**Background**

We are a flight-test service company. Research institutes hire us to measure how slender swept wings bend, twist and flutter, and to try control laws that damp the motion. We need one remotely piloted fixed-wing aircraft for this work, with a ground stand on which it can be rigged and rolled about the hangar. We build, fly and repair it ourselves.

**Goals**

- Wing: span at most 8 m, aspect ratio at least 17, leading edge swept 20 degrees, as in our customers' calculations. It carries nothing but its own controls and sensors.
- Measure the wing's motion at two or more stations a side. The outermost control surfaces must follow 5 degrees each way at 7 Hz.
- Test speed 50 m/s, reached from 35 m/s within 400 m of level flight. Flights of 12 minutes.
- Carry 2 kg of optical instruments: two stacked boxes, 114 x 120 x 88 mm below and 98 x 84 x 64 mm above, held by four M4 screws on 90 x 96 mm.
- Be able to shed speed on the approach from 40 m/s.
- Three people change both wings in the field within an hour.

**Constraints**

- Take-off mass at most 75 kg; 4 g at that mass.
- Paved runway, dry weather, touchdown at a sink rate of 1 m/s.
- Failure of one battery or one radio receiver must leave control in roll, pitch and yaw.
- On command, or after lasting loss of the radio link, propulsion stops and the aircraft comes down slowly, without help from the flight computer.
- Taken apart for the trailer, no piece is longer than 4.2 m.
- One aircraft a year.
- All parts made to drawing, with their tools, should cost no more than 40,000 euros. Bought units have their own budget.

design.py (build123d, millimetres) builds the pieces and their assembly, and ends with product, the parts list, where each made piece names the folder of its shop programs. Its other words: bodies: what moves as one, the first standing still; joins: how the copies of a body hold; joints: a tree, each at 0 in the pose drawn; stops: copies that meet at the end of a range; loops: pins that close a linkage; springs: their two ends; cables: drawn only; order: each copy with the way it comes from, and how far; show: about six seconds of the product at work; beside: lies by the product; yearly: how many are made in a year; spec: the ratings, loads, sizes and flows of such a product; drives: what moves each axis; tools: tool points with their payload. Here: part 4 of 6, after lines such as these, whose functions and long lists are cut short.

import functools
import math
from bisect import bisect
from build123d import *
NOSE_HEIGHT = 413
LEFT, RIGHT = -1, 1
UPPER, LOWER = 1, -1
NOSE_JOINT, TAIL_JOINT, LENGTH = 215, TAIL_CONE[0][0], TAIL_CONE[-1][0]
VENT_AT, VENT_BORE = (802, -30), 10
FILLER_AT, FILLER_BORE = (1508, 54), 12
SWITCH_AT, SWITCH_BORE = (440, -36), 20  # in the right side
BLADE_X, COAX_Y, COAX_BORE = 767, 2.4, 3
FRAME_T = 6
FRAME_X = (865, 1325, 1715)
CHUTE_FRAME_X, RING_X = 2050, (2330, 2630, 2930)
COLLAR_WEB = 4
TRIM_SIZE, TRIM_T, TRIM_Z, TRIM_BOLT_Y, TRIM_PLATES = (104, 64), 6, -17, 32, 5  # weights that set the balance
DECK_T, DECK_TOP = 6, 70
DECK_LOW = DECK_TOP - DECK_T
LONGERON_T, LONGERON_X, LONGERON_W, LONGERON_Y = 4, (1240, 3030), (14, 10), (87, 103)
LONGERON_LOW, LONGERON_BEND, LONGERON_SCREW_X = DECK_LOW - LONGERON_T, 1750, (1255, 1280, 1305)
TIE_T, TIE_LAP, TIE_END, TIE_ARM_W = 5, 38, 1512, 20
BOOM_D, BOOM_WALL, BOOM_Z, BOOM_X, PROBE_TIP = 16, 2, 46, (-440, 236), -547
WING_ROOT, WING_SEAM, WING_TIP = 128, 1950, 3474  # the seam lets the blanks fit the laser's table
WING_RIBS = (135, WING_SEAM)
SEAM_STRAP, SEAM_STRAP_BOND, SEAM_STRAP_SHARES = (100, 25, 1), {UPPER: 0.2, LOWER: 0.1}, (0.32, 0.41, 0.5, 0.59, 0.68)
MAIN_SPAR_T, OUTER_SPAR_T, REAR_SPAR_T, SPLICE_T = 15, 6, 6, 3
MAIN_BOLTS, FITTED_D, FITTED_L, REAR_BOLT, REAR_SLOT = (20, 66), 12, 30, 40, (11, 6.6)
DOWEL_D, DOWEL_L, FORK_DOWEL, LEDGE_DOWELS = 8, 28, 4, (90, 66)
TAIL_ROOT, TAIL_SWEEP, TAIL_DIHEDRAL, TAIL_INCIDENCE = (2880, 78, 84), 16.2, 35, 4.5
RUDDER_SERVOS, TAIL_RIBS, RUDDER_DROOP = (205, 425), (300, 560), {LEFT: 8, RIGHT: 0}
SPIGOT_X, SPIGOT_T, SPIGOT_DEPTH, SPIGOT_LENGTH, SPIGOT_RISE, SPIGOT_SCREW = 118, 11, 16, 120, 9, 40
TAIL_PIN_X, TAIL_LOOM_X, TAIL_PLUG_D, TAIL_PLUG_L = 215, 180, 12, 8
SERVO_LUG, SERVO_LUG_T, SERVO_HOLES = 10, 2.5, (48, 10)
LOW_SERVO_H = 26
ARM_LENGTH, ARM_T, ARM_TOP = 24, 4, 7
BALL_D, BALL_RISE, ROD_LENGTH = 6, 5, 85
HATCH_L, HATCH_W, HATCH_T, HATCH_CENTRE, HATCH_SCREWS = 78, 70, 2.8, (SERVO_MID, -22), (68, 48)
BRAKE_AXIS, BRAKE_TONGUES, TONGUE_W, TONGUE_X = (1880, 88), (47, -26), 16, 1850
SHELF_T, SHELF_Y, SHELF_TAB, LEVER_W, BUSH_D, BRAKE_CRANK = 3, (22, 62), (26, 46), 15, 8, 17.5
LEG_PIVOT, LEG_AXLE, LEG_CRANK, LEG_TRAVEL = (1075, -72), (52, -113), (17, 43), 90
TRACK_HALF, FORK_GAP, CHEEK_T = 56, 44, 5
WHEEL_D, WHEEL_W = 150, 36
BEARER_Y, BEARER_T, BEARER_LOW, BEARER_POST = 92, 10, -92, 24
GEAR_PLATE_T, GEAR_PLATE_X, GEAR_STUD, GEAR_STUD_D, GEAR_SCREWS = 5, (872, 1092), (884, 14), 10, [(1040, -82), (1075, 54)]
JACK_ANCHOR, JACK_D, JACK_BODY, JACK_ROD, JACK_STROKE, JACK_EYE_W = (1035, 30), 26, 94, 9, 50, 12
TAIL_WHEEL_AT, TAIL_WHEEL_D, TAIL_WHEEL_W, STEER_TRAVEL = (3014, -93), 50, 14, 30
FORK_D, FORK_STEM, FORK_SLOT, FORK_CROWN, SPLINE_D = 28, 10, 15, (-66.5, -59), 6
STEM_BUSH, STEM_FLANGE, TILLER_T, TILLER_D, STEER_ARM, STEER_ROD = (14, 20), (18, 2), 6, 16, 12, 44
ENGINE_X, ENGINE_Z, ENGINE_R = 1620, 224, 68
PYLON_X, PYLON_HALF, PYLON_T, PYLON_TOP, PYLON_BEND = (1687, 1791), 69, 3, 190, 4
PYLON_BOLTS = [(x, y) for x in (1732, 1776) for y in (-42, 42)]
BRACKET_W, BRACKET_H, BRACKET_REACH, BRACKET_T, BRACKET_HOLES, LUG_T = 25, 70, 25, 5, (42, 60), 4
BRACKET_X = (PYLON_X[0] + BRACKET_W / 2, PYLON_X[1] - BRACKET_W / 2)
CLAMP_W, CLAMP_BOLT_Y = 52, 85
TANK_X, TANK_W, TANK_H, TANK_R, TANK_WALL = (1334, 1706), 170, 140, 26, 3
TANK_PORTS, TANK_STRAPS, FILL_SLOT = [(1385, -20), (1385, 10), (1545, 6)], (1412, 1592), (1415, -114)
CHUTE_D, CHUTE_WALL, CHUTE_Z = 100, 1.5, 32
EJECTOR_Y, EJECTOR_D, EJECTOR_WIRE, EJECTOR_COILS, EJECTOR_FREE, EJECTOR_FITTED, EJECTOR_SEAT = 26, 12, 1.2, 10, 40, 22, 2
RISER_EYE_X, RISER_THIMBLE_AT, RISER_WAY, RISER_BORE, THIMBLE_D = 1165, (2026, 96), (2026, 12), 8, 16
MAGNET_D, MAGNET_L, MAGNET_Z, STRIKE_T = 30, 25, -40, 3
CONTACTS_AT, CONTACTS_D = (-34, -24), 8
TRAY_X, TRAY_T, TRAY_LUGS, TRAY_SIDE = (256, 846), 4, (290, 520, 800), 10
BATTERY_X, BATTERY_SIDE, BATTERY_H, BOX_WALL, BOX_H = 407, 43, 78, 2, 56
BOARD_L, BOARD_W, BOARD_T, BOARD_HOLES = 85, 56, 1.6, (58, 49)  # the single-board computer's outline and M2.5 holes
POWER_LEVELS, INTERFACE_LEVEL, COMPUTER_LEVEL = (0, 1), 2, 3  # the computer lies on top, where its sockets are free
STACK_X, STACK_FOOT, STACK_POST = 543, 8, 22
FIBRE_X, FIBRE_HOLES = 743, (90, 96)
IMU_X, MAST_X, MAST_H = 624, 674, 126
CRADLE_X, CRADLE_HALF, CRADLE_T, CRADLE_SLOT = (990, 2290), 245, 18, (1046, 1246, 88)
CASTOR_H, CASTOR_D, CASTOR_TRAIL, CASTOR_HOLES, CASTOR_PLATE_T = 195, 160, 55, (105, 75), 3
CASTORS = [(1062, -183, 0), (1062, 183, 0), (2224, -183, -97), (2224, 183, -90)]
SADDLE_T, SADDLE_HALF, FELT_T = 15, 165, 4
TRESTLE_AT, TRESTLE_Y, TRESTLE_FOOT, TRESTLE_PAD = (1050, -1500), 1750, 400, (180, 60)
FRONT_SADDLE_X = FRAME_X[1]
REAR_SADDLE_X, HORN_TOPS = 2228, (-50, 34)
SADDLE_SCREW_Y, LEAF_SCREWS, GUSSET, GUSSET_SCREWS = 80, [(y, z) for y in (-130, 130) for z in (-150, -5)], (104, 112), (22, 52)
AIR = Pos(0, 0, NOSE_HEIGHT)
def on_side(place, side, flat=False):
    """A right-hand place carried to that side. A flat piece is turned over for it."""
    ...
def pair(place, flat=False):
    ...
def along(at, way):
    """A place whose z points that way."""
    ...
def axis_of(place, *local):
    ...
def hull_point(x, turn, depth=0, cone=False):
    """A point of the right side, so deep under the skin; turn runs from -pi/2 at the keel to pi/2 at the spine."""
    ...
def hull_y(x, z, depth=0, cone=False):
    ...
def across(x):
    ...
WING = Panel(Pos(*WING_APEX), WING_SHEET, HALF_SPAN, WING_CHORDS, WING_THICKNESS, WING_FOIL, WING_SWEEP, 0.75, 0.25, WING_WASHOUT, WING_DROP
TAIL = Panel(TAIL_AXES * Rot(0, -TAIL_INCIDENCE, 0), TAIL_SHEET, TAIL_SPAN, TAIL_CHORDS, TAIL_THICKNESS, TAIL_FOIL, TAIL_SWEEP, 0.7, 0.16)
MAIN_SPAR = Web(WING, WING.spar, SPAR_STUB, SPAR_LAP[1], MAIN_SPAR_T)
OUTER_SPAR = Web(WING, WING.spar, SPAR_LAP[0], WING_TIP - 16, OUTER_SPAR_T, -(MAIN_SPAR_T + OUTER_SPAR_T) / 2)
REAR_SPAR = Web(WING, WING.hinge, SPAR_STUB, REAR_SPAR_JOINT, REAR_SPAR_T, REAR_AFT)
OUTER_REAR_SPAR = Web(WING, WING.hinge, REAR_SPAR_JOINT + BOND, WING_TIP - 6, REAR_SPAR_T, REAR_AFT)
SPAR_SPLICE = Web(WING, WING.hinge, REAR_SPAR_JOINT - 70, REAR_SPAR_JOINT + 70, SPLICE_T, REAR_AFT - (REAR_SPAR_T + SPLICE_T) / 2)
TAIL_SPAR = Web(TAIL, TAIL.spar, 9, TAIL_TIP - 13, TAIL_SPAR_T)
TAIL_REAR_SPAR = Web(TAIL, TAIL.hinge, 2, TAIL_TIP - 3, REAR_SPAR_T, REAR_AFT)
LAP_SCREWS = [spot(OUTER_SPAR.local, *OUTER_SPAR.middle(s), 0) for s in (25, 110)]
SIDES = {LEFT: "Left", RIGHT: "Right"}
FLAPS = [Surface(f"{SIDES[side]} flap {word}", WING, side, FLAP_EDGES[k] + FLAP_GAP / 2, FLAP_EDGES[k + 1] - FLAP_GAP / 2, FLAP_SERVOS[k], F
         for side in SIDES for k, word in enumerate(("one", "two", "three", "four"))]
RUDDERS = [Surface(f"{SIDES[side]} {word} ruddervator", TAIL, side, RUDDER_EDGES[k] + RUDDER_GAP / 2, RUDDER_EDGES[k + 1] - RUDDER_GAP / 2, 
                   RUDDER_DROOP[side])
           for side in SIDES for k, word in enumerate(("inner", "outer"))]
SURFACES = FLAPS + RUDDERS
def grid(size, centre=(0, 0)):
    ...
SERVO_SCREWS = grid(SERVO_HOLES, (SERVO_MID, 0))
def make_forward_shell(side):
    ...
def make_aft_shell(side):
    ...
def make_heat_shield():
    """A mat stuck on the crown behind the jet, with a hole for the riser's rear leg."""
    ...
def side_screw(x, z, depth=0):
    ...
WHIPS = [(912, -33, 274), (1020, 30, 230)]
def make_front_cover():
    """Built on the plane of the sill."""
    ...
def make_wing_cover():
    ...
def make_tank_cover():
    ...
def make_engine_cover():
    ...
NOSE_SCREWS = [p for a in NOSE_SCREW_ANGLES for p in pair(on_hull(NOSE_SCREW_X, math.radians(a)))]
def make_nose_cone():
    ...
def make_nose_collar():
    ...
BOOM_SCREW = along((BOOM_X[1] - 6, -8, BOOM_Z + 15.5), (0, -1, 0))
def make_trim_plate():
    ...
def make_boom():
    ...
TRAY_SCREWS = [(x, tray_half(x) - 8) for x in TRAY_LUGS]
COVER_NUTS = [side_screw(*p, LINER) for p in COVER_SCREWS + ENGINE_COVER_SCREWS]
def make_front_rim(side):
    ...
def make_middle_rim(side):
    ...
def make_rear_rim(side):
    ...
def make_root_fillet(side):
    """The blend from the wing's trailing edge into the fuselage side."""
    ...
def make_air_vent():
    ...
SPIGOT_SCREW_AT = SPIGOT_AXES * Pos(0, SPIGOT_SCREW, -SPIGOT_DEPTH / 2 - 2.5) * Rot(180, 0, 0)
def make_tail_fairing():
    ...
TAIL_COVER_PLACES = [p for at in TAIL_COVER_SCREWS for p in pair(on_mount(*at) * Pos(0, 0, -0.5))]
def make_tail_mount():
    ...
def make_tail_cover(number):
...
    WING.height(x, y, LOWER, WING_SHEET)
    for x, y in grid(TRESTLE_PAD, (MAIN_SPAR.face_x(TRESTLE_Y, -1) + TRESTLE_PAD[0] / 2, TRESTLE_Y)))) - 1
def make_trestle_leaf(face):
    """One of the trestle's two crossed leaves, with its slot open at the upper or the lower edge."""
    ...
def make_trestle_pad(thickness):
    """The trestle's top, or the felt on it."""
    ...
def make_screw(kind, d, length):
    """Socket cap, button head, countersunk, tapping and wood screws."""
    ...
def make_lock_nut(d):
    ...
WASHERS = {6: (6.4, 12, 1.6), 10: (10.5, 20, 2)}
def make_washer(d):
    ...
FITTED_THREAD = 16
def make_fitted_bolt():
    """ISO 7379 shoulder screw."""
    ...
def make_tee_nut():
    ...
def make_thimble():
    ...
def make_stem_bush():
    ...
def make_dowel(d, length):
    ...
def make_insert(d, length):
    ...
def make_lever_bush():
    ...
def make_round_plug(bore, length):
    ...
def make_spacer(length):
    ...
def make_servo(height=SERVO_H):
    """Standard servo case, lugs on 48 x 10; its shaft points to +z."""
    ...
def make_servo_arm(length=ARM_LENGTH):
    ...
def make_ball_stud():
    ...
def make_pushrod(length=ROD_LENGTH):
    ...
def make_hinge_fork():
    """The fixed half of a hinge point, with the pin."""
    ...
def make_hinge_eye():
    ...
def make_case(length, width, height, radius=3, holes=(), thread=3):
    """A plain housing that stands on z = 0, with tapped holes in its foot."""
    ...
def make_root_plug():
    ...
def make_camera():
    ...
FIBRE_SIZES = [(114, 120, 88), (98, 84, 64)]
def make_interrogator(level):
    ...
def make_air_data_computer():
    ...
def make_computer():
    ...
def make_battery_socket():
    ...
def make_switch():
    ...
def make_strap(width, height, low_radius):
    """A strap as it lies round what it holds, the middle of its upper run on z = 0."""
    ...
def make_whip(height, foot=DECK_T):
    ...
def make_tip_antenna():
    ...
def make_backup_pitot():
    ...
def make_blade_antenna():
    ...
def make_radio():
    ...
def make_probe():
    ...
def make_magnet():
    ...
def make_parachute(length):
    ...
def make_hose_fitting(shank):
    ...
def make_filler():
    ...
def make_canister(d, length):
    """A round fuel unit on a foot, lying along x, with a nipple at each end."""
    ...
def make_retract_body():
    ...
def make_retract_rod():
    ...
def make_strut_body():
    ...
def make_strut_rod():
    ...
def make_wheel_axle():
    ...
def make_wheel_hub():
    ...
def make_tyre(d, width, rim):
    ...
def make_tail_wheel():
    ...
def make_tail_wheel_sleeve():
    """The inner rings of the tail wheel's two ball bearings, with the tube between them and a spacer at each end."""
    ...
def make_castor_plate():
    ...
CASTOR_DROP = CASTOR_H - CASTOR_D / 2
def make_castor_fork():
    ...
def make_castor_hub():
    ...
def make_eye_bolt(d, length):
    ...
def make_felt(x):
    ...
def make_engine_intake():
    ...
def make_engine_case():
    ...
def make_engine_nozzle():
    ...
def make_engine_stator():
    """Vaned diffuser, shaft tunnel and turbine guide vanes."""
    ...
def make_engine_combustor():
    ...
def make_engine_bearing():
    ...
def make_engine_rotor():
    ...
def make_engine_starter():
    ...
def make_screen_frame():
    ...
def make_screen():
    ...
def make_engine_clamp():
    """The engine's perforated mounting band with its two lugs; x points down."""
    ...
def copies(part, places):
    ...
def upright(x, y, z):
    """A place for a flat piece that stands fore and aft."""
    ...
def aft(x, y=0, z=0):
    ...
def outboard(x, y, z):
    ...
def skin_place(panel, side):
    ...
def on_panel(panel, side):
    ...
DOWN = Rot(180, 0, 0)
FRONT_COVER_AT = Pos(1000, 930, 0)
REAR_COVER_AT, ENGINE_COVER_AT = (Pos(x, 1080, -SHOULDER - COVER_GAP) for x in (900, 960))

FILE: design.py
TAIL_RING_X = TAIL_JOINT - FRAME_T / 2

SENSORS = [on_side(WING.place * p, side) for side in SIDES for p in SENSOR_SEATS]
ROOT_PLUG = WING.place * Pos(duct(WING, WING_RIBS[0], PLUG_SHARE)) * Rot(90, 0, 0)
LAP_SCREW_PLACES = pair(WING.place * along(LAP_SCREWS[0], axis_of(OUTER_SPAR.local, 0, 0, -1)) * Pos(0, 0, OUTER_SPAR_T / 2)) + \
    pair(WING.place * along(LAP_SCREWS[1], axis_of(OUTER_SPAR.local, 0, 0, -1)) * Pos(0, 0, OUTER_SPAR_T / 2))
MOUNT_BOLTS = [Pos(x, y, DECK_TOP + MOUNT_H) for x, y in MOUNT_FEET]
PYLON_BOLT_PLACES = [Pos(x, y, DECK_TOP + PYLON_T) for x, y in PYLON_BOLTS]
DECK_NUTS = [Pos(x, y, DECK_LOW) for x, y in PYLON_BOLTS]
MAIN_WASHERS = [p * DOWN * Pos(0, 0, MOUNT_ARMS[MAIN_SPAR][0] + MAIN_SPAR_T) for p in MAIN_BOLT_PLACES]
MAIN_NUTS = [p * Pos(0, 0, WASHERS[10][2]) for p in MAIN_WASHERS]
REAR_WASHERS = [p * DOWN * Pos(0, 0, MOUNT_ARMS[REAR_SPAR][0] + REAR_SPAR_T) for p in REAR_BOLT_PLACES]
REAR_BOLT_HEADS = [p * Pos(0, 0, WASHERS[6][2]) for p in REAR_WASHERS]
SEAM_STRAPS = [on_side(strap_place(share, face), side) for side in SIDES for face in (LOWER, UPPER) for share in SEAM_STRAP_SHARES]
LONGERONS = pair(Pos(0, 0, LONGERON_LOW + LONGERON_T / 2), True)
TIE_SCREWS = [Pos(x, side * POST_Y, TIE_LOW) * DOWN for x in TIE_BEARER_X for side in SIDES] + [Pos(x, 0, TIE_TOP) for x in TIE_KEEL_X]
EJECTORS = [aft(EJECTOR_X, side * EJECTOR_Y, MAGNET_Z) for side in SIDES]
SWITCH = side_screw(*SWITCH_AT, -0.05)
TAIL_PINS = pair(TAIL.place * Pos(TAIL_PIN_X, -15, 0) * Rot(-90, 0, 0))
TAIL_PLUGS, TAIL_SOCKETS = (pair(TAIL.place * Pos(TAIL_LOOM_X, 0, 0) * Rot(turn, 0, 0)) for turn in (-90, 90))
COVER_INSERTS = [on_side(p, side) for side in SIDES for p in COVER_NUTS]
TRIM_PLACES = [across(NOSE_JOINT - k * TRIM_T) * Pos(0, TRIM_Z, -TRIM_T) for k in range(TRIM_PLATES)]
TRIM_BOLTS = [along((NOSE_JOINT - TRIM_PLATES * TRIM_T, side * TRIM_BOLT_Y, TRIM_Z), (-1, 0, 0)) for side in SIDES]
TRIM_NUTS = [aft(NOSE_JOINT + COLLAR_WEB, side * TRIM_BOLT_Y, TRIM_Z) for side in SIDES]

SERVOS = [s.at(s.servo) for s in SURFACES] + pair(BRAKE_SERVO)
PUSHRODS = [s.at(s.rod) for s in SURFACES] + pair(BRAKE_ROD)
BALL_STUDS = [s.at(p) for s in SURFACES for p in s.studs] + [on_side(p, side) for side in SIDES
                                                             for p in (BRAKE_ARM * Pos(BRAKE_CRANK, 0, ARM_TOP), Pos(*LEVER_AT))]
STEERING_STUDS = [STEER_CRANK * Pos(STEER_ARM, 0, ARM_TOP), Pos(TILLER_BALL)]
LUG_FACE = SERVO_LUG_T - SERVO_LUG
SERVO_SCREW_PLACES = [p * Pos(x, y, LUG_FACE) for p in (*SERVOS[:len(SURFACES)], STEER_SERVO) for x, y in SERVO_SCREWS]
SHELF_SCREWS = [p * Pos(x, y, LUG_FACE) for p in pair(BRAKE_SERVO) for x, y in SERVO_SCREWS]
HATCH_SCREW_PLACES = [s.at(s.hatch * Pos(x, y, HATCH_FACE) * DOWN) for s in SURFACES for x, y in grid(HATCH_SCREWS, HATCH_CENTRE)]
BRAKE_SCREW_PLACES = [on_side(p, side) for side in SIDES for p in BRAKE_SCREWS]

AXLE = Vector(LEG_PIVOT) + Vector(LEG_AXLE)
PIVOTS, CRANK_PINS = (Vector(LEG_PIVOT), BRACE_PIVOT), (CRANK, BRACE_PIVOT + KNEE, BRACE_PIVOT + JACK_PIN)


def in_forks(at, out=0):
    """Places across both legs at this point of the side view, so far outboard of their middles; z points outboard."""
    return outboard(at.X, TRACK_HALF + out, at.Y)


def cheeks(at):
    return [upright(at.X, side * (TRACK_HALF + k * (FORK_GAP + CHEEK_T) / 2), at.Y) for side in SIDES for k in (-1, 1)]


def ram_places(eye, toward):
    way = Vector(toward.X - eye.X, 0, toward.Y - eye.Y)
    return [Plane((eye.X, side * TRACK_HALF, eye.Y), x_dir=way, z_dir=way.cross(Vector(0, 1, 0))).location for side in SIDES]


WHEELS, RETRACTS, STRUTS = in_forks(AXLE), ram_places(Vector(JACK_ANCHOR), CRANK_PINS[2]), ram_places(CRANK_PINS[1], CRANK)
WHEEL_BRAKES = [p * Rot(0, 0, -90 * side) for p, side in zip(WHEELS, SIDES)]  # x points up
# four to a pin, in the order of the cheeks: axle, crank, knee, actuator
FORK_SCREWS = [along((at.X, side * (TRACK_HALF + k * (FORK_GAP / 2 + CHEEK_T)), at.Y), (0, side * k, 0))
               for at in (AXLE, *CRANK_PINS) for side in SIDES for k in (-1, 1)]
SHAFT_SCREWS = [p for at in (Vector(JACK_ANCHOR), STOP_ROD) for p in outboard(at.X, GEAR_HALF + GEAR_PLATE_T, at.Y)]
GEAR_SCREW_PLACES = [p * DOWN for x, z in GEAR_SCREWS for p in outboard(x, GEAR_HALF, z)]
GEAR_STUDS = [p * DOWN for p in outboard(GEAR_STUD[0], BEARER_Y + BEARER_T, GEAR_STUD[1])]
TILLER = Pos(TAIL_WHEEL_AT[0], 0, TILLER_LOW + TILLER_T / 2)
TAIL_AXLE = upright(TAIL_WHEEL_AT[0], 0, TAIL_WHEEL_AT[1])

ENGINE = aft(ENGINE_X, 0, ENGINE_Z)
BRACKETS = [p for x in BRACKET_X for p in (Pos(x, -PYLON_HALF, LUG_LOW) * DOWN, Pos(x, PYLON_HALF, LUG_LOW) * Rot(0, 180, 0))]
BRACKET_SCREWS = [p for x, z in PYLON_HOLES for p in outboard(x, PYLON_HALF + BRACKET_T, z)]
CLAMP_SCREWS = [Pos(x, side * CLAMP_BOLT_Y, ENGINE_Z) for x in BRACKET_X for side in SIDES]
ENGINE_NUTS = [p * Pos(0, 0, -BRACKET_T - grip) * DOWN for places, grip in ((BRACKET_SCREWS, PYLON_T), (CLAMP_SCREWS, LUG_T)) for p in places]
FUEL_PLACES = [Pos(*at, DECK_TOP) * Rot(0, 0, turn) for at, turn, *_ in FUEL_UNITS]
ECU_AT, ECU_SIZE = (1478, -34), (92, 56, 30)
TELEMETRY_AT, TELEMETRY_SIZE = (1296, -10), (72, 62, 88)
MONITORS, MONITOR_SIZE = [(1075, -62), (1075, 62)], (80, 44, 46)

BOARD_LEVELS = [TRAY_T + STACK_FOOT + k * (STACK_POST + BOARD_T) for k in range(4)]
STACK_FEET = [Pos(STACK_X + x, y, TRAY_T) for x, y in BOARD_POSTS]
STACK_POSTS = [Pos(STACK_X + x, y, z + BOARD_T) for z in BOARD_LEVELS[:-1] for x, y in BOARD_POSTS]
STACK_SCREWS = [Pos(STACK_X + x, y, BOARD_LEVELS[-1] + BOARD_T) for x, y in BOARD_POSTS]
TRAY_SCREW_PLACES = [Pos(x, side * y, TRAY_T) for x, y in TRAY_SCREWS for side in SIDES]
UNIT_SCREWS = [Pos(x, y, 0) * DOWN for x, y in AIR_DATA_HOLES + IMU_HOLES]
FOOT_SCREWS = [Pos(x, y, TRAY_T + 4) for x, y in BOX_SCREWS + MAST_HOLES]
FIBRE_SCREWS = [Pos(x, y, 0) * DOWN for x, y in grid(FIBRE_HOLES, (FIBRE_X, 0))]
RECEIVERS, RECEIVER_SIZE = [(600, -92), (600, 92)], (50, 28, 12)
FUSE_AT, FUSE_SIZE = (462, 90), (36, 14, 18)
RADIOS = [(705, -18), (765, 18)]
BATTERY_TOP = TRAY_T + BOX_WALL + BATTERY_H
KEEL = [hull_point(BLADE_X + dx, -math.pi / 2, -0.05) for dx in (-15, 15)]
BLADE_AT = Plane((KEEL[0] + KEEL[1]) / 2, x_dir=KEEL[1] - KEEL[0], z_dir=(KEEL[1] - KEEL[0]).cross(Vector(0, -1, 0))).location
TIP_ANTENNA, BACKUP_PITOT = TAIL.place * ANTENNA_SEAT_AT, TAIL.place * PITOT_SEAT_AT
FILLER = upright(FILLER_AT[0], -hull_y(*FILLER_AT), FILLER_AT[1])
MAIN_CHUTE_X, MAIN_CHUTE_L = CHUTE_FRAME_X + FRAME_T / 2, 980
DROGUE_L = TAIL_JOINT - MAIN_CHUTE_X - MAIN_CHUTE_L  # its nose lies against the bar in the tail cone

CASTOR_PLATES = [Pos(x, y, DECK_FACE - CRADLE_T) for x, y, _ in CASTORS]
CASTOR_FORKS = [p * Rot(0, 0, c[2]) for p, c in zip(CASTOR_PLATES, CASTORS)]
CASTOR_WHEELS = [p * upright(CASTOR_TRAIL, 0, -CASTOR_DROP) for p in CASTOR_FORKS]
CASTOR_BOLT_PLACES = [Pos(x, y, DECK_FACE) for x, y in SUNK_BOLTS]
CASTOR_NUTS = [Pos(x, y, DECK_FACE - CRADLE_T - CASTOR_PLATE_T) * DOWN for x, y in CASTOR_BOLTS]
DECK_SCREW_PLACES = [Pos(x, y, DECK_FACE - CRADLE_T) * DOWN for x, y in DECK_SCREWS]
TROUGH_SCREW_PLACES = [Pos(x, y, TROUGH_LOW - CRADLE_T) * DOWN for x, y in TROUGH_SCREWS] + [Pos(x, y, DECK_FACE) for x, y in TROUGH_DECK_SCREWS]
LEAF_SCREW_PLACES = [along((REAR_SADDLE_X - SADDLE_T, y, z), (-1, 0, 0)) for y, z in LEAF_SCREWS]

if __name__ == "__main__":
    assembly = Compound(children=[
        AIR * make_forward_shell(LEFT),  # Left forward shell-1
        AIR * make_forward_shell(RIGHT),  # Right forward shell-1
        AIR * make_aft_shell(LEFT),  # Left aft shell-1
        AIR * make_aft_shell(RIGHT),  # Right aft shell-1
        AIR * make_heat_shield(),  # Heat shield-1
        FRONT_COVER_AT * make_front_cover(),  # Front cover-1
        REAR_COVER_AT * make_wing_cover(),  # Wing cover-1
        REAR_COVER_AT * make_tank_cover(),  # Tank cover-1
        ENGINE_COVER_AT * make_engine_cover(),  # Engine cover-1
        AIR * make_nose_cone(),  # Nose cone-1
        AIR * make_nose_collar(),  # Nose collar-1
        *copies(make_screw("tapping", 2.9, 9.5), NOSE_SCREWS),  # Nose screw
        *copies(make_trim_plate(), TRIM_PLACES),  # Trim plate
        *copies(make_screw("cap", 5, 45), TRIM_BOLTS),  # Trim bolt
        *copies(make_lock_nut(5), TRIM_NUTS),  # Trim nut
        AIR * aft(BOOM_X[0], 0, BOOM_Z) * make_boom(),  # Boom-1
        AIR * aft(BOOM_X[0], 0, BOOM_Z) * make_probe(),  # Air data probe-1
        AIR * BOOM_SCREW * make_screw("tapping", 2.9, 16),  # Boom screw-1
        AIR * make_front_rim(LEFT),  # Left front rim-1
        AIR * make_front_rim(RIGHT),  # Right front rim-1
        AIR * make_middle_rim(LEFT),  # Left middle rim-1
        AIR * make_middle_rim(RIGHT),  # Right middle rim-1
        AIR * make_rear_rim(LEFT),  # Left rear rim-1
        AIR * make_rear_rim(RIGHT),  # Right rear rim-1
        *copies(make_insert(4, 6), COVER_INSERTS),  # Cover insert
        *copies(make_screw("button", 4, 8), COVER_INSERTS),  # Cover screw
        AIR * make_root_fillet(LEFT),  # Left root fillet-1
        AIR * make_root_fillet(RIGHT),  # Right root fillet-1
        AIR * on_side(side_screw(*VENT_AT, -0.05), LEFT) * make_air_vent(),  # Air vent-1
        AIR * FILLER * make_filler(),  # Fuel filler-1
        AIR * BLADE_AT * make_blade_antenna(),  # Blade antenna-1
        AIR * across(FRAME_X[0]) * make_frame(FRAME_X[0]),  # Front wing frame-1
        AIR * across(FRAME_X[1]) * make_frame(FRAME_X[1]),  # Rear wing frame-1
        AIR * across(FRAME_X[2]) * make_frame(FRAME_X[2]),  # Engine frame-1
        AIR * Pos(0, 0, DECK_TOP - DECK_T / 2) * make_deck(),  # Deck-1
        AIR * Pos(0, 0, DECK_TOP - DECK_T / 2) * make_tank_lid(),  # Tank lid-1
        *copies(make_screw("button", 4, 10), [Pos(x, y, DECK_TOP) for x, y in LID_SCREWS]),  # Lid screw
        *copies(make_longeron(), LONGERONS),  # Longeron
        *copies(make_screw("sunk", 5, 20), [Pos(x, y, DECK_TOP) for x, y in LONGERON_SCREWS]),  # Longeron screw
        AIR * upright(0, 0, 0) * make_keel(),  # Keel-1
        AIR * Pos(0, 0, TIE_LOW + TIE_T / 2) * make_keel_tie(),  # Keel tie-1
        *copies(make_screw("button", 4, 12), TIE_SCREWS),  # Tie screw
        AIR * upright(RISER_THIMBLE_AT[0], 0, RISER_THIMBLE_AT[1]) * make_thimble(),  # Riser thimble-1
        AIR * RISER_EYE * make_eye_bolt(EYE_D, EYE_THREAD),  # Riser eye-1
        AIR * make_splice_ring(),  # Splice ring-1
        AIR * across(CHUTE_FRAME_X) * make_chute_bulkhead(),  # Parachute bulkhead-1
        AIR * across(RING_X[0]) * make_ring(RING_X[0]),  # First boom ring-1
        AIR * across(RING_X[1]) * make_ring(RING_X[1]),  # Second boom ring-1
        AIR * across(RING_X[2]) * make_ring(RING_X[2]),  # Third boom ring-1
        AIR * across(TAIL_RING_X) * make_ring(TAIL_RING_X),  # Tail ring-1
        AIR * aft(MAIN_CHUTE_X, 0, CHUTE_Z) * make_chute_tube(),  # Parachute tube-1
        AIR * aft(MAIN_CHUTE_X, 0, CHUTE_Z) * make_parachute(MAIN_CHUTE_L),  # Main parachute-1
        AIR * aft(MAIN_CHUTE_X + MAIN_CHUTE_L, 0, CHUTE_Z) * make_parachute(DROGUE_L),  # Drogue-1
        AIR * aft(TAIL_JOINT, 0, MAGNET_Z) * make_magnet(),  # Release magnet-1
        AIR * make_release_block(),  # Release block-1
        *copies(make_ejector_spring(), EJECTORS),  # Ejector spring
        AIR * make_tail_cone(),  # Tail cone-1
        AIR * aft(TAIL_JOINT + STRIKE_T / 2, 0, MAGNET_Z) * make_strike_plate(),  # Strike plate-1
        AIR * along((TAIL_JOINT, *CONTACTS_AT), (-1, 0, 0)) * make_round_plug(CONTACTS_D, 8),  # Spring contacts-1
        AIR * aft(TAIL_JOINT, *CONTACTS_AT) * make_round_plug(CONTACTS_D, 5),  # Contact pads-1
        *copies(make_camera(), pair(CAMERA * Pos(0, 0, 1 - CAMERA_SIZE[2]))),  # Camera

        AIR * make_wing_mount(),  # Wing mount-1
        *copies(make_screw("cap", 5, 70), MOUNT_BOLTS),  # Mount bolt
        *copies(make_screw("cap", 6, 12), PYLON_BOLT_PLACES),  # Pylon bolt
        *copies(make_tee_nut(), DECK_NUTS),  # Deck nut
        *copies(make_dowel(DOWEL_D, DOWEL_L), [p * DOWN for p in DOWEL_PLACES]),  # Wing dowel
        *copies(make_fitted_bolt(), MAIN_BOLT_PLACES),  # Main spar bolt
        *copies(make_washer(10), MAIN_WASHERS),  # Main spar washer
        *copies(make_lock_nut(10), MAIN_NUTS),  # Main spar nut
        *copies(make_screw("cap", 6, 30), REAR_BOLT_HEADS),  # Rear spar bolt
        *copies(make_washer(6), REAR_WASHERS),  # Rear spar washer
        *copies(make_lock_nut(6), REAR_BOLT_PLACES),  # Rear spar nut
        skin_place(WING, LEFT) * make_skin(*INNER_SKIN, UPPER, LEFT),  # Left inner upper skin-1
        skin_place(WING, LEFT) * make_skin(*INNER_SKIN, LOWER, LEFT),  # Left inner lower skin-1
        skin_place(WING, LEFT) * make_skin(*OUTER_SKIN, UPPER, LEFT),  # Left outer upper skin-1
        skin_place(WING, LEFT) * make_skin(*OUTER_SKIN, LOWER, LEFT),  # Left outer lower skin-1
        skin_place(WING, RIGHT) * make_skin(*INNER_SKIN, UPPER, RIGHT),  # Right inner upper skin-1
        skin_place(WING, RIGHT) * make_skin(*INNER_SKIN, LOWER, RIGHT),  # Right inner lower skin-1
        skin_place(WING, RIGHT) * make_skin(*OUTER_SKIN, UPPER, RIGHT),  # Right outer upper skin-1
        skin_place(WING, RIGHT) * make_skin(*OUTER_SKIN, LOWER, RIGHT),  # Right outer lower skin-1
        on_panel(WING, LEFT) * make_wing_tip(LEFT),  # Left wing tip-1
        on_panel(WING, RIGHT) * make_wing_tip(RIGHT),  # Right wing tip-1
        on_panel(WING, LEFT) * make_root_trailing_edge(LEFT),  # Left root trailing edge-1
        on_panel(WING, RIGHT) * make_root_trailing_edge(RIGHT),  # Right root trailing edge-1
        *copies(make_main_spar(), pair(MAIN_SPAR.place, True)),  # Main spar
        *copies(make_outer_spar(), pair(OUTER_SPAR.place, True)),  # Outer spar
        *copies(make_screw("cap", 4, 16), LAP_SCREW_PLACES),  # Lap screw
        *copies(make_rear_spar(), pair(REAR_SPAR.place, True)),  # Rear spar
        *copies(make_outer_rear_spar(), pair(OUTER_REAR_SPAR.place, True)),  # Outer rear spar
        *copies(make_spar_splice(), pair(SPAR_SPLICE.place, True)),  # Spar splice
        *copies(make_rib(WING, WING_RIBS[0]), pair(rib_place(WING, WING_RIBS[0]), True)),  # Root rib
        *copies(make_rib(WING, WING_SEAM), pair(rib_place(WING, WING_SEAM), True)),  # Seam rib
        *copies(make_seam_strap(), SEAM_STRAPS),  # Seam strap
        AIR * on_side(WING.place * CORES["inner box"].local, LEFT) * make_core("inner box", LEFT),  # Left inner box core-1
        AIR * on_side(WING.place * CORES["inner box"].local, RIGHT) * make_core("inner box", RIGHT),  # Right inner box core-1
        AIR * on_side(WING.place * CORES["outer box"].local, LEFT) * make_core("outer box", LEFT),  # Left outer box core-1
        AIR * on_side(WING.place * CORES["outer box"].local, RIGHT) * make_core("outer box", RIGHT),  # Right outer box core-1
        AIR * on_side(WING.place * CORES["inner nose"].local, LEFT) * make_core("inner nose", LEFT),  # Left inner nose core-1
        AIR * on_side(WING.place * CORES["inner nose"].local, RIGHT) * make_core("inner nose", RIGHT),  # Right inner nose core-1
        AIR * on_side(WING.place * CORES["outer nose"].local, LEFT) * make_core("outer nose", LEFT),  # Left outer nose core-1
        AIR * on_side(WING.place * CORES["outer nose"].local, RIGHT) * make_core("outer nose", RIGHT),  # Right outer nose core-1
        AIR * on_side(TAIL.place * CORES["tail nose"].local, LEFT) * make_core("tail nose", LEFT),  # Left tail nose core-1
        AIR * on_side(TAIL.place * CORES["tail nose"].local, RIGHT) * make_core("tail nose", RIGHT),  # Right tail nose core-1
        *copies(make_nose_rib(WING_RIBS[0]), pair(rib_place(WING, WING_RIBS[0]), True)),  # Root nose rib
        *copies(make_nose_rib(WING_SEAM), pair(rib_place(WING, WING_SEAM), True)),  # Seam nose rib
        *copies(make_root_plug(), pair(ROOT_PLUG)),  # Root plug
        *copies(make_case(*SENSOR_SIZE, 2), SENSORS),  # Wing sensor
        AIR * make_tail_fairing(),  # Tail fairing-1
        AIR * make_tail_mount(),  # Tail mount-1
        AIR * make_tail_cover(0),  # Front tail cover-1
        AIR * make_tail_cover(1),  # Rear tail cover-1
        *copies(make_screw("tapping", 2.9, 9.5), TAIL_COVER_PLACES),  # Tail cover screw
        AIR * across(TAIL_ROOT[0] + SPIGOT_X) * make_tail_joiner(),  # Tail joiner-1
        *copies(make_dowel(6, 28), TAIL_PINS),  # Tail pin
        *copies(make_round_plug(TAIL_PLUG_D, TAIL_PLUG_L), TAIL_SOCKETS),  # Tail socket
        *copies(make_round_plug(TAIL_PLUG_D, TAIL_PLUG_L), TAIL_PLUGS),  # Tail plug
        *copies(make_screw("cap", 4, 16), pair(SPIGOT_SCREW_AT)),  # Spigot screw
        skin_place(TAIL, LEFT) * make_skin(*TAIL_SKIN, UPPER, LEFT),  # Left tail upper skin-1
        skin_place(TAIL, LEFT) * make_skin(*TAIL_SKIN, LOWER, LEFT),  # Left tail lower skin-1
        skin_place(TAIL, RIGHT) * make_skin(*TAIL_SKIN, UPPER, RIGHT),  # Right tail upper skin-1
        skin_place(TAIL, RIGHT) * make_skin(*TAIL_SKIN, LOWER, RIGHT),  # Right tail lower skin-1
        on_panel(TAIL, LEFT) * make_tail_root(LEFT),  # Left tail root-1
        on_panel(TAIL, RIGHT) * make_tail_root(RIGHT),  # Right tail root-1
        on_panel(TAIL, LEFT) * make_tail_tip(LEFT),  # Left tail tip-1
        on_panel(TAIL, RIGHT) * make_tail_tip(RIGHT),  # Right tail tip-1
        *copies(make_tail_spar(), pair(TAIL_SPAR.place, True)),  # Tail spar
        *copies(make_tail_rear_spar(), pair(TAIL_REAR_SPAR.place, True)),  # Tail rear spar
        *copies(make_rib(TAIL, TAIL_RIBS[0]), pair(rib_place(TAIL, TAIL_RIBS[0]), True)),  # Inner tail rib
        *copies(make_rib(TAIL, TAIL_RIBS[1]), pair(rib_place(TAIL, TAIL_RIBS[1]), True)),  # Outer tail rib
        AIR * TIP_ANTENNA * make_tip_antenna(),  # Tip antenna-1
        AIR * BACKUP_PITOT * make_backup_pitot(),  # Backup pitot-1
        AIR * FLAPS[0].at(FLAPS[0].local) * make_control_surface(FLAPS[0]),  # Left flap one-1
        AIR * FLAPS[1].at(FLAPS[1].local) * make_control_surface(FLAPS[1]),  # Left flap two-1
        AIR * FLAPS[2].at(FLAPS[2].local) * make_control_surface(FLAPS[2]),  # Left flap three-1
        AIR * FLAPS[3].at(FLAPS[3].local) * make_control_surface(FLAPS[3]),  # Left flap four-1
        AIR * FLAPS[4].at(FLAPS[4].local) * make_control_surface(FLAPS[4]),  # Right flap one-1
        AIR * FLAPS[5].at(FLAPS[5].local) * make_control_surface(FLAPS[5]),  # Right flap two-1
        AIR * FLAPS[6].at(FLAPS[6].local) * make_control_surface(FLAPS[6]),  # Right flap three-1
        AIR * FLAPS[7].at(FLAPS[7].local) * make_control_surface(FLAPS[7]),  # Right flap four-1
        AIR * RUDDERS[0].at(RUDDERS[0].local) * make_control_surface(RUDDERS[0]),  # Left inner ruddervator-1
        AIR * RUDDERS[1].at(RUDDERS[1].local) * make_control_surface(RUDDERS[1]),  # Left outer ruddervator-1
        AIR * RUDDERS[2].at(RUDDERS[2].local) * make_control_surface(RUDDERS[2]),  # Right inner ruddervator-1
        AIR * RUDDERS[3].at(RUDDERS[3].local) * make_control_surface(RUDDERS[3]),  # Right outer ruddervator-1
        *copies(make_hinge_fork(), [s.at(p) for s in SURFACES for p in s.knuckles]),  # Hinge fork
        *copies(make_hinge_eye(), [s.at(p) for s in SURFACES for p in s.pivots]),  # Hinge eye
        *copies(make_horn(), [s.at(s.horn, True) for s in SURFACES]),  # Horn
        *copies(make_hatch_frame(), [s.at(s.frame) for s in SURFACES]),  # Hatch frame
        *copies(make_hatch(LEFT), [s.at(s.hatch) for s in SURFACES if s.side == LEFT]),  # Left hatch
        *copies(make_hatch(RIGHT), [s.at(s.hatch) for s in SURFACES if s.side == RIGHT]),  # Right hatch
        *copies(make_screw("sunk", 3, 6), HATCH_SCREW_PLACES),  # Hatch screw
        *copies(make_servo(), SERVOS),  # Servo
        *copies(make_servo_arm(), [s.at(s.arm) for s in SURFACES]),  # Servo arm
        *copies(make_servo_arm(BRAKE_CRANK), pair(BRAKE_ARM)),  # Airbrake crank
        *copies(make_screw("tapping", 2.9, 9.5), SERVO_SCREW_PLACES),  # Servo screw
        *copies(make_pushrod(), PUSHRODS),  # Pushrod
        *copies(make_ball_stud(), BALL_STUDS),  # Ball stud
        AIR * make_airbrake(LEFT),  # Left airbrake-1
        AIR * make_airbrake(RIGHT),  # Right airbrake-1
        AIR * make_airbrake_yoke(LEFT),  # Left airbrake yoke-1
        AIR * make_airbrake_yoke(RIGHT),  # Right airbrake yoke-1
        AIR * make_hinge_block(LEFT),  # Left hinge block-1
        AIR * make_hinge_block(RIGHT),  # Right hinge block-1
        *copies(make_hinge_pin(), pair(Pos(*BRAKE_AXIS, BRAKE_PIN_Z))),  # Hinge pin
        *copies(make_screw("tapping", 2.9, 9.5), BRAKE_SCREW_PLACES),  # Airbrake screw
        *copies(make_lever_bush(), pair(Pos(*LEVER_AT))),  # Lever bush
        *copies(make_servo_shelf(), pair(Pos(0, 0, SHELF_TOP - SHELF_T / 2), True)),  # Servo shelf
        *copies(make_screw("cap", 3, 6), SHELF_SCREWS),  # Shelf screw
        *copies(make_bearer(), [upright(0, side * POST_Y, 0) for side in SIDES]),  # Gear bearer
        *copies(make_dowel(GEAR_STUD_D, 16), GEAR_STUDS),  # Gear stud
        AIR * upright(0, -GEAR_HALF - GEAR_PLATE_T / 2, 0) * make_gear_plate(LEFT),  # Left gear plate-1
        AIR * upright(0, GEAR_HALF + GEAR_PLATE_T / 2, 0) * make_gear_plate(RIGHT),  # Right gear plate-1
        *copies(make_screw("button", 6, 16), GEAR_SCREW_PLACES),  # Gear screw
        *copies(make_pivot_shaft(), [upright(at.X, 0, at.Y) for at in PIVOTS]),  # Pivot shaft
        AIR * upright(JACK_ANCHOR[0], 0, JACK_ANCHOR[1]) * make_anchor_shaft(),  # Anchor shaft-1
        AIR * upright(STOP_ROD.X, 0, STOP_ROD.Y) * make_stop_rod(),  # Stop rod-1
        *copies(make_anchor_sleeve(), outboard(JACK_ANCHOR[0], GEAR_HALF - SLEEVE_L - 0.2, JACK_ANCHOR[1])),  # Anchor sleeve
        *copies(make_screw("sunk", 5, 16), SHAFT_SCREWS),  # Shaft screw
        *copies(make_cheek(), cheeks(PIVOTS[0])),  # Leg cheek
        *copies(make_brace_cheek(), cheeks(BRACE_PIVOT)),  # Brace cheek
        *copies(make_leg_hub(), [p for at in PIVOTS for p in in_forks(at)]),  # Leg hub
        *copies(make_crank_pin(), [p for at in CRANK_PINS for p in in_forks(at)]),  # Crank pin
        *copies(make_screw("button", 5, 14), FORK_SCREWS),  # Fork screw
        *copies(make_strut_body(), STRUTS),  # Strut body
        *copies(make_strut_rod(), STRUTS),  # Strut rod
        *copies(make_wheel_axle(), WHEEL_BRAKES),  # Wheel brake
        *copies(make_wheel_hub(), WHEELS),  # Wheel hub
        *copies(make_tyre(WHEEL_D, WHEEL_W, 42), WHEELS),  # Main tyre
        *copies(make_retract_body(), RETRACTS),  # Retract body
        *copies(make_retract_rod(), RETRACTS),  # Retract rod
        AIR * make_tail_wheel_fairing(),  # Tail wheel fairing-1
        AIR * make_fairing_block(LEFT),  # Left fairing block-1
        AIR * make_fairing_block(RIGHT),  # Right fairing block-1
        *copies(make_screw("tapping", 2.9, 16), FAIRING_SCREWS),  # Fairing screw
        AIR * Pos(TAIL_WHEEL_AT[0], 0, 0) * make_tail_fork(),  # Tail fork-1
        AIR * Pos(TAIL_WHEEL_AT[0], 0, FORK_CROWN[1]) * make_stem_bush(),  # Stem bush-1
        AIR * TILLER * make_tiller(),  # Tiller-1
        AIR * TILLER * aft(-TILLER_D / 2) * make_dowel(CROSS_PIN_D, TILLER_D),  # Tiller pin-1
        AIR * TAIL_AXLE * make_tail_wheel(),  # Tail wheel-1
        AIR * TAIL_AXLE * make_tail_wheel_sleeve(),  # Tail wheel bearings-1
        AIR * TAIL_AXLE * Pos(0, 0, -FORK_D / 2) * make_dowel(4, FORK_D),  # Tail axle-1
        AIR * STEER_SERVO * make_servo(LOW_SERVO_H),  # Steering servo-1
        AIR * STEER_CRANK * make_servo_arm(STEER_ARM),  # Steering arm-1
        AIR * STEER_LINK * make_pushrod(STEER_ROD),  # Steering rod-1
        *copies(make_ball_stud(), STEERING_STUDS),  # Steering stud
        AIR * make_pylon(),  # Pylon-1
        *copies(make_engine_bracket(), BRACKETS),  # Engine bracket
        *copies(make_screw("cap", 4, 16), BRACKET_SCREWS),  # Bracket screw
        *copies(make_screw("cap", 4, 16), CLAMP_SCREWS),  # Clamp screw
        *copies(make_lock_nut(4), ENGINE_NUTS),  # Engine nut
        AIR * ENGINE * make_engine_clamp(),  # Engine clamp-1
        AIR * ENGINE * make_engine_case(),  # Engine case-1
        AIR * ENGINE * make_engine_intake(),  # Engine intake-1
        AIR * ENGINE * make_engine_nozzle(),  # Engine nozzle-1
        AIR * ENGINE * make_engine_stator(),  # Engine stator-1
        AIR * ENGINE * make_engine_combustor(),  # Engine combustor-1
        *copies(make_engine_bearing(), [ENGINE * Pos(0, 0, z) for z in (50, 197)]),  # Engine bearing
        AIR * ENGINE * make_engine_rotor(),  # Engine rotor-1
        AIR * ENGINE * make_engine_starter(),  # Engine starter-1
        AIR * ENGINE * make_screen_frame(),  # Screen frame-1
        AIR * ENGINE * make_screen(),  # Intake screen-1
        AIR * TANK_AT * make_tank(),  # Fuel tank-1
        *copies(make_strap(TANK_W, TANK_H + DECK_T, TANK_R), [Pos(x, 0, DECK_TOP) for x in TANK_STRAPS]),  # Tank strap
        *copies(make_hose_fitting(8.6), [Pos(x, y, DECK_LOW) for x, y in TANK_PORTS]),  # Tank fitting
        AIR * FUEL_PLACES[0] * make_canister(*AIR_TRAP[2:]),  # Air trap-1
        AIR * FUEL_PLACES[1] * make_canister(*FILTER[2:]),  # Fuel filter-1
        AIR * FUEL_PLACES[2] * make_canister(*PUMP[2:]),  # Fuel pump-1
        AIR * FUEL_PLACES[3] * make_canister(*VALVE[2:]),  # Fuel valve-1
        *copies(make_screw("sunk", 3, 16), FUEL_SCREWS),  # Fuel screw
        *copies(make_lock_nut(3), [p * Pos(0, 0, -DECK_T - FOOT_T) * DOWN for p in FUEL_SCREWS]),  # Fuel nut
        AIR * Pos(*ECU_AT, DECK_TOP) * make_case(*ECU_SIZE),  # Engine controller-1
        AIR * Pos(*TELEMETRY_AT, DECK_TOP) * make_case(*TELEMETRY_SIZE, 8),  # Telemetry unit-1
        *copies(make_case(*MONITOR_SIZE), [Pos(x, y, DECK_TOP) for x, y in MONITORS]),  # Servo monitor
        AIR * Pos(*WHIPS[0][:2], DECK_TOP) * make_whip(WHIPS[0][2]),  # Long whip-1
        AIR * Pos(*WHIPS[1][:2], DECK_TOP) * make_whip(WHIPS[1][2]),  # Short whip-1
        AIR * Pos(0, 0, TRAY_T / 2) * make_tray(),  # Equipment tray-1
        *copies(make_screw("tapping", 2.9, 16), TRAY_SCREW_PLACES),  # Tray screw
        AIR * Pos(AIR_DATA_X, 0, TRAY_T) * make_air_data_computer(),  # Air data computer-1
        AIR * Pos(IMU_X, 0, TRAY_T) * make_case(42, 58, 40, 3, [(x - IMU_X, y) for x, y in IMU_HOLES]),  # Inertial unit-1
        *copies(make_screw("cap", 3, 10), UNIT_SCREWS),  # Unit screw
        AIR * Pos(BATTERY_X, 0, TRAY_T) * make_battery_box(),  # Battery box-1
        *copies(make_case(BATTERY_SIDE, BATTERY_SIDE, BATTERY_H, 9), [Pos(x, y, TRAY_T + BOX_WALL) for x, y in BATTERIES[2:]]),  # Servo battery
        *copies(make_case(BATTERY_SIDE, BATTERY_SIDE, BATTERY_H, 9), [Pos(x, y, TRAY_T + BOX_WALL) for x, y in BATTERIES[:2]]),  # System battery
        *copies(make_strap(2 * BOX_HALF, BATTERY_TOP, 0.3), [Pos(x, 0, BATTERY_TOP) for x, _ in BATTERIES[::2]]),  # Battery strap
        *copies(make_battery_socket(), SOCKETS),  # Battery socket
        AIR * SWITCH * make_switch(),  # Safety switch-1
        AIR * Pos(*FUSE_AT, TRAY_T) * make_case(*FUSE_SIZE),  # Engine fuse-1
        AIR * Pos(MAST_X, 0, TRAY_T) * make_gps_mast(),  # Antenna mast-1
        AIR * Pos(GPS_X, 0, TRAY_T + MAST_H) * make_case(GPS_D, GPS_D, 14, 20),  # Satellite antenna-1
        *copies(make_screw("cap", 3, 8), FOOT_SCREWS),  # Foot screw
        AIR * Pos(FIBRE_X, 0, TRAY_T) * make_interrogator(0),  # Lower interrogator-1
        AIR * Pos(FIBRE_X, 0, TRAY_T + FIBRE_SIZES[0][2]) * make_interrogator(1),  # Upper interrogator-1
        *copies(make_screw("cap", 4, 10), FIBRE_SCREWS),  # Interrogator screw
        *copies(make_case(*RECEIVER_SIZE), [Pos(x, y, TRAY_T) for x, y in RECEIVERS]),  # Receiver
        *copies(make_radio(), [Pos(x, y, 0) * DOWN for x, y in RADIOS]),  # Telemetry radio
        *copies(make_spacer(STACK_FOOT), STACK_FEET),  # Stack foot
        *copies(make_spacer(STACK_POST), STACK_POSTS),  # Stack post
        *copies(make_screw("cap", 2.5, 6), STACK_SCREWS),  # Stack screw
        AIR * Pos(STACK_X, 0, BOARD_LEVELS[COMPUTER_LEVEL]) * make_computer(),  # Flight computer-1
        AIR * Pos(STACK_X, 0, BOARD_LEVELS[INTERFACE_LEVEL]) * make_board(),  # Interface board-1
        *copies(make_power_board(), [Pos(STACK_X, 0, BOARD_LEVELS[level]) for level in POWER_LEVELS]),  # Power board
        AIR * Pos(0, 0, DECK_FACE) * make_cradle_deck(),  # Cradle deck-1
        *copies(make_trough_end(), [across(x) for x in TROUGH_X]),  # Trough end
        AIR * Pos(0, 0, TROUGH_LOW - CRADLE_T) * DOWN * make_trough_floor(),  # Trough floor-1
        *copies(make_screw("wood", 4, 50), TROUGH_SCREW_PLACES),  # Trough screw
        *copies(make_saddle(FRONT_SADDLE_X), [across(FRONT_SADDLE_X + k * SADDLE_T / 2) for k in (-1, 1)]),  # Front saddle
        AIR * across(REAR_SADDLE_X - SADDLE_T / 2) * make_saddle(REAR_SADDLE_X, "sunk"),  # Rear saddle face-1

        AIR * across(REAR_SADDLE_X + SADDLE_T / 2) * make_saddle(REAR_SADDLE_X, "pilot"),  # Rear saddle back-1
        AIR * upright(GUSSET_X, 0, DECK_FACE) * make_gusset(),  # Gusset-1
        AIR * across(FRONT_SADDLE_X) * make_felt(FRONT_SADDLE_X),  # Front felt-1
        AIR * across(REAR_SADDLE_X) * make_felt(REAR_SADDLE_X),  # Rear felt-1
        *copies(make_screw("wood", 4, 50), DECK_SCREW_PLACES),  # Saddle screw
        *copies(make_screw("wood", 4, 25), LEAF_SCREW_PLACES),  # Leaf screw
        *copies(make_castor_plate(), CASTOR_PLATES),  # Castor plate
        *copies(make_castor_fork(), CASTOR_FORKS),  # Castor fork
        *copies(make_castor_hub(), CASTOR_WHEELS),  # Castor hub
        *copies(make_tyre(CASTOR_D, 38, 56), CASTOR_WHEELS),  # Castor tyre
        *copies(make_screw("sunk", 8, 35), CASTOR_BOLT_PLACES),  # Castor bolt
        *copies(make_eye_bolt(8, 35), [Pos(x, y, DECK_FACE) for x, y in EYE_BOLTS]),  # Eye bolt
        *copies(make_lock_nut(8), CASTOR_NUTS),  # Castor nut
        AIR * upright(*TRESTLE_AT, -NOSE_HEIGHT) * make_trestle_leaf(UPPER),  # Trestle leaf-1
        AIR * across(TRESTLE_AT[0]) * Pos(TRESTLE_AT[1], -NOSE_HEIGHT) * make_trestle_leaf(LOWER),  # Trestle cross leaf-1
        AIR * Pos(*TRESTLE_AT, TRESTLE_H - FELT_T - SADDLE_T - NOSE_HEIGHT) * make_trestle_pad(SADDLE_T),  # Trestle top-1
        AIR * Pos(*TRESTLE_AT, TRESTLE_H - FELT_T - NOSE_HEIGHT) * make_trestle_pad(FELT_T),  # Trestle felt-1
    ])


# ================================================================ product
WHITE, RED, OLIVE, BLACK, WOOD = "white paint", "#c0281e paint", "#8d8c68 paint", "black plastic", "#dcb48c paint"
ALLOY, SHEET, HARD, SHELL_SHEET = "aluminium 6061-T6", "aluminium 5052-H32", "aluminium 7075-T6", "PC-ABS"
SERVO = "brushless high-voltage servo, case 41 x 20 x 42, 7.4 V, 5.5 N m, 6.5 A stalled, 180 deg travel, steel gears 300:1, Hall sensor, with clamped arm"
STEERING = "low-profile servo, case 41 x 20 x 26, 7.4 V, 3 N m, steel gears, with clamped arm"
LINK, SHORT_LINK = (f"M3 pushrod with two ball links, {length} between centres" for length in (ROD_LENGTH, STEER_ROD))
HINGE = "aluminium hinge point 4 mm, steel pin 1.6"
TURBOJET = "turbojet engine 300 N, 100000 rpm, with starter motor, intake screen and mounting band"
RETRACT = "electric linear actuator 12 V, 250 N, 5 mm/s, stroke 50, with end switches and a self-locking screw"
STRUT = "air and oil shock absorber 125 x 25, 350 N at the top, 3000 N at full stroke, with bushes 10 x 44"
TAIL_WHEEL = "tail wheel 50 x 14, rubber on an aluminium hub with two ball bearings, bore 4"
MAIN_WHEEL = "aircraft wheel 150 x 36 with ball bearings, axle and electric brake 12 V"
CASTOR = "swivel castor 160 with rubber tyre, plate holes 105 x 75"
INTERROGATOR = "fibre Bragg grating interrogator, two stacked units, Ethernet, 12 V 10 W"
WING_RIB_NAMES = ("Root rib", "Seam rib")
TAIL_RIB_NAMES = ("Inner tail rib", "Outer tail rib")
RING_NAMES = ("First boom ring", "Second boom ring", "Third boom ring", "Tail ring")
FRAME_NAMES = ("Front wing frame", "Rear wing frame", "Engine frame")
ENGINE_PARTS = ["Engine case-1", "Engine clamp-1", "Engine intake-1", "Engine nozzle-1", "Engine stator-1", "Engine combustor-1", "Engine bearing-1",
                "Engine bearing-2", "Engine rotor-1", "Engine starter-1", "Screen frame-1", "Intake screen-1"]


def made(material, finish, *titles):
    return {t: {"folder": t.lower().replace(" ", "_"), "material": material, "finish": finish} for t in titles}


def both(*titles):
    return [f"{side} {t}" for side in SIDES.values() for t in titles]


def unit(name, finish, material, grams, *threads):
    return {"bought": name, "finish": finish, "material": material, "grams": grams, **({"threads": list(threads)} if threads else {})}


def thread(male, d, a, b):
    return {"male": male, "d": d, "pitch": {2.5: 0.45, 3: 0.5, 4: 0.7, 5: 0.8, 6: 1, 8: 1.25, 10: 1.5}[d], "from": list(a), "to": list(b)}


def feet(d, holes, centre=0):
    return [thread(False, d, (x - centre, y, 0), (x - centre, y, 9)) for x, y in holes]


def spacer(length):
    return unit(f"hexagon spacer M2.5 x {length}, male and female", "brass", "brass C360", 0.13 * length,
                thread(True, 2.5, (0, 0, 0), (0, 0, -6)), thread(False, 2.5, (0, 0, length), (0, 0, length - 6)))


PIECES = {
    **made(SHELL_SHEET, WHITE, *both("forward shell"), "Front cover"),  # the paint is a polyurethane that bears kerosene
    **made("PC", WHITE, *both("aft shell")),  # under the jet
    **made(SHEET, WHITE, *both(*[f"{part} {face} skin" for part in ("inner", "outer", "tail") for face in ("upper", "lower")])),
    **made("PA12", RED, "Nose cone", "Tail cone", *both("wing tip", "tail tip")),
    **made("PA12", OLIVE, *both("front rim", "middle rim", "rear rim")),
    **made("PA12", WHITE, "Nose collar", "Splice ring", "Tail fairing", "Tail mount", "Tail wheel fairing", "Wing cover", "Tank cover", "Engine cover",
           "Front tail cover", "Rear tail cover", *both("root fillet", "root trailing edge", "hatch", "airbrake", "hinge block")),
    **made("foam", "white foam", *both(*[f"{kind} core" for kind in CORES])),  # rigid PMI foam of 32 kg/m3
    **made("PA12", "white plastic", "Release block", *both("tail root", "airbrake yoke", "fairing block")),
    **made("PA12", BLACK, "Air vent", "Battery box", "Antenna mast"),
    **made("spruce", WHITE, *[s.name for s in SURFACES]),
    **made("plywood", "plywood", *FRAME_NAMES, *RING_NAMES, "Parachute bulkhead", *WING_RIB_NAMES, *TAIL_RIB_NAMES, "Root nose rib", "Seam nose rib",
           "Tail spar", "Tail rear spar", "Cradle deck", "Front saddle", "Rear saddle face", "Rear saddle back", "Gusset", "Trough end", "Trough floor",
           "Trestle leaf", "Trestle cross leaf", "Trestle top"),
    **made("plywood", "black paint", "Deck", "Tank lid"),
    **made(HARD, "aluminium", "Main spar", "Outer spar", "Rear spar", "Outer rear spar", "Spar splice", "Wing mount", "Gear bearer",
           *both("gear plate"), "Brace cheek", "Anchor shaft", "Stop rod"),
    **made(HARD, WHITE, "Leg cheek", "Tail joiner"),
    **made(ALLOY, "aluminium", "Hatch frame", "Servo shelf", "Anchor sleeve", "Tail fork", "Tiller", "Engine bracket", "Longeron", "Keel", "Keel tie",
           "Seam strap"),
    **made(ALLOY, "black anodised aluminium", "Boom", "Horn"),
    **made(SHEET, "black anodised aluminium", "Equipment tray"),
    **made(SHEET, "dark grey paint", "Pylon"),
    **made("alloy steel 42CrMo4", "blackened steel", "Pivot shaft", "Crank pin"),  # bar as sold, quenched and tempered
    **made("stainless steel 304", "stainless steel", "Hinge pin"),
    **made("phosphor bronze", "bronze", "Leg hub"),
    **made("spring steel", "zinc steel", "Ejector spring"),
    **made("steel DC01", "zinc steel", "Strike plate"),
    **made("mild steel S235", "zinc steel", "Trim plate"),
    **made("PC", "clear", "Parachute tube"),
    **made("HDPE", "#e8dfb0 plastic", "Fuel tank"),
    **made("FR4", "black", "Interface board", "Power board"),
    # Socket screws are of class 12.9; those that have no lock nut go into their metal threads with a thread locker.
    **{title: {"bought": name} for name, titles in {
        "TAPPING 2.9x9.5": ("Nose screw", "Servo screw", "Airbrake screw", "Tail cover screw"),
        "TAPPING 2.9x16": ("Boom screw", "Fairing screw", "Tray screw"),
        "ISO4762 M2.5x6": ("Stack screw",), "ISO4762 M3x6": ("Shelf screw",), "ISO4762 M3x8": ("Foot screw",), "ISO4762 M3x10": ("Unit screw",),
        "ISO4762 M4x10": ("Interrogator screw",), "ISO4762 M4x16": ("Lap screw", "Clamp screw", "Bracket screw", "Spigot screw"),
        "ISO4762 M5x45": ("Trim bolt",), "ISO4762 M5x70": ("Mount bolt",), "ISO4762 M6x12": ("Pylon bolt",), "ISO4762 M6x30": ("Rear spar bolt",),
        "ISO7380 M4x8": ("Cover screw",), "ISO7380 M4x10": ("Lid screw",), "ISO7380 M4x12": ("Tie screw",), "ISO7380 M5x14": ("Fork screw",),
        "ISO7380 M6x16": ("Gear screw",), "ISO10642 M3x6": ("Hatch screw",), "ISO10642 M3x16": ("Fuel screw",), "ISO10642 M5x16": ("Shaft screw",),
        "ISO10642 M5x20": ("Longeron screw",), "ISO10642 M8x35": ("Castor bolt",),
        "ISO10511 M3": ("Fuel nut",), "ISO10511 M4": ("Engine nut",), "ISO7040 M5": ("Trim nut",), "ISO7040 M6": ("Rear spar nut",),
        "ISO7040 M8": ("Castor nut",), "ISO7040 M10": ("Main spar nut",), "ISO7089 M6": ("Rear spar washer",), "ISO7089 M10": ("Main spar washer",),
        "INSERT M4x6": ("Cover insert",), "ISO2338 2x16": ("Tiller pin",), "ISO2338 4x28": ("Tail axle",), "ISO2338 6x28": ("Tail pin",),
        "ISO2338 8x28": ("Wing dowel",), "ISO2338 10x16": ("Gear stud",), "WOOD 4x50": ("Saddle screw", "Trough screw"), "WOOD 4x25": ("Leaf screw",)}.items()
       for title in titles},
    "Servo": unit(SERVO, "black anodised aluminium", ALLOY, 88),
    "Main spar bolt": unit("shoulder screw ISO 7379 12 x 30, M10, class 12.9", "blackened steel", "alloy steel 42CrMo4", 52,
                           thread(True, 10, (0, 0, -FITTED_L), (0, 0, -FITTED_L - FITTED_THREAD))),
    "Deck nut": unit("pronged tee nut M6", "zinc steel", "steel DC01", 4, thread(False, 6, (0, 0, -TEE_NUT[1]), (0, 0, DECK_T - 0.5))),
    "Riser eye": unit("swivel eye bolt M10, grade 10, 0.4 t and 16 kN breaking in any direction", "zinc steel", "alloy steel 42CrMo4", 110,
                      thread(True, EYE_D, (0, 0, 0), (0, 0, -EYE_THREAD))),
    "Riser thimble": unit("round cord thimble 16 x 8, bore 8", "stainless steel", "stainless steel 316", 8),
    **{title: unit(name, "dark grey anodised aluminium", ALLOY, grams, thread(False, 3, (length, 0, ARM_TOP), (length, 0, ARM_TOP - ARM_T)))
       for title, name, length, grams in (("Servo arm", SERVO, ARM_LENGTH, 7), ("Airbrake crank", SERVO, BRAKE_CRANK, 6),
                                          ("Steering arm", STEERING, STEER_ARM, 5))},
    "Steering servo": unit(STEERING, "black anodised aluminium", ALLOY, 52),
    "Steering rod": unit(SHORT_LINK, "blackened steel", "steel C45", 4),
    "Steering stud": unit(SHORT_LINK, "steel", "steel C45", 1.3, thread(True, 3, (0, 0, 0), (0, 0, 0.2 - ARM_T))),
    "Stem bush": unit("flanged sintered bronze bush 10 x 14 x 20, oil filled", "bronze", "phosphor bronze", 12),
    "Pushrod": unit(LINK, "blackened steel", "steel C45", 6),
    "Ball stud": unit(LINK, "steel", "steel C45", 1.3, thread(True, 3, (0, 0, 0), (0, 0, 0.2 - ARM_T))),
    "Lever bush": unit("round spacer 8 x 12, tapped M3", "aluminium", ALLOY, 1.4, thread(False, 3, (0, 0, 0), (0, 0, -BRAKE_ARM_W))),
    "Hinge fork": unit(HINGE, "aluminium", HARD, 0.7),
    "Hinge eye": unit(HINGE, "aluminium", HARD, 0.7),
    "Engine case": unit(TURBOJET, "stainless steel", "stainless steel 304", 420),
    "Engine clamp": unit(TURBOJET, "black anodised aluminium", ALLOY, 110),
    "Engine intake": unit(TURBOJET, "dark grey anodised aluminium", ALLOY, 420),
    "Engine nozzle": unit(TURBOJET, "#4d4645 paint", "stainless steel 316", 330),
    "Engine stator": unit(TURBOJET, "aluminium", ALLOY, 620),
    "Engine combustor": unit(TURBOJET, "stainless steel", "stainless steel 316", 310),
    "Engine bearing": unit(TURBOJET, "steel", "bearing steel 100Cr6", 20),
    "Engine rotor": unit(TURBOJET, "steel", "alloy steel 42CrMo4", 620),
    "Engine starter": unit(TURBOJET, "black anodised aluminium", ALLOY, 160),
    "Screen frame": unit(TURBOJET, "#d8c79a paint", ALLOY, 35),
    "Intake screen": unit(TURBOJET, "#5a5348 paint", "stainless steel 304", 20),
    "Retract body": unit(RETRACT, "aluminium", ALLOY, 95),
    "Retract rod": unit(RETRACT, "stainless steel", "stainless steel 304", 25),
    "Strut body": unit(STRUT, "black anodised aluminium", ALLOY, 130),
    "Strut rod": unit(STRUT, "dark grey anodised aluminium", ALLOY, 70),
    "Wheel brake": unit(MAIN_WHEEL, "blackened steel", "steel C45", 190,
                        *[thread(False, 5, (0, 0, k * FORK_GAP / 2), (0, 0, k * (FORK_GAP / 2 - 11))) for k in (-1, 1)]),
    "Wheel hub": unit(MAIN_WHEEL, "dark grey anodised aluminium", ALLOY, 170),
    "Main tyre": unit(MAIN_WHEEL, "black rubber", "rubber NR", 240),
    "Tail wheel": unit(TAIL_WHEEL, "black rubber", ALLOY, 30),
    "Tail wheel bearings": unit(TAIL_WHEEL, "steel", "bearing steel 100Cr6", 4),
    "Air data probe": unit("five-hole air data probe", "stainless steel", "stainless steel 304", 45),
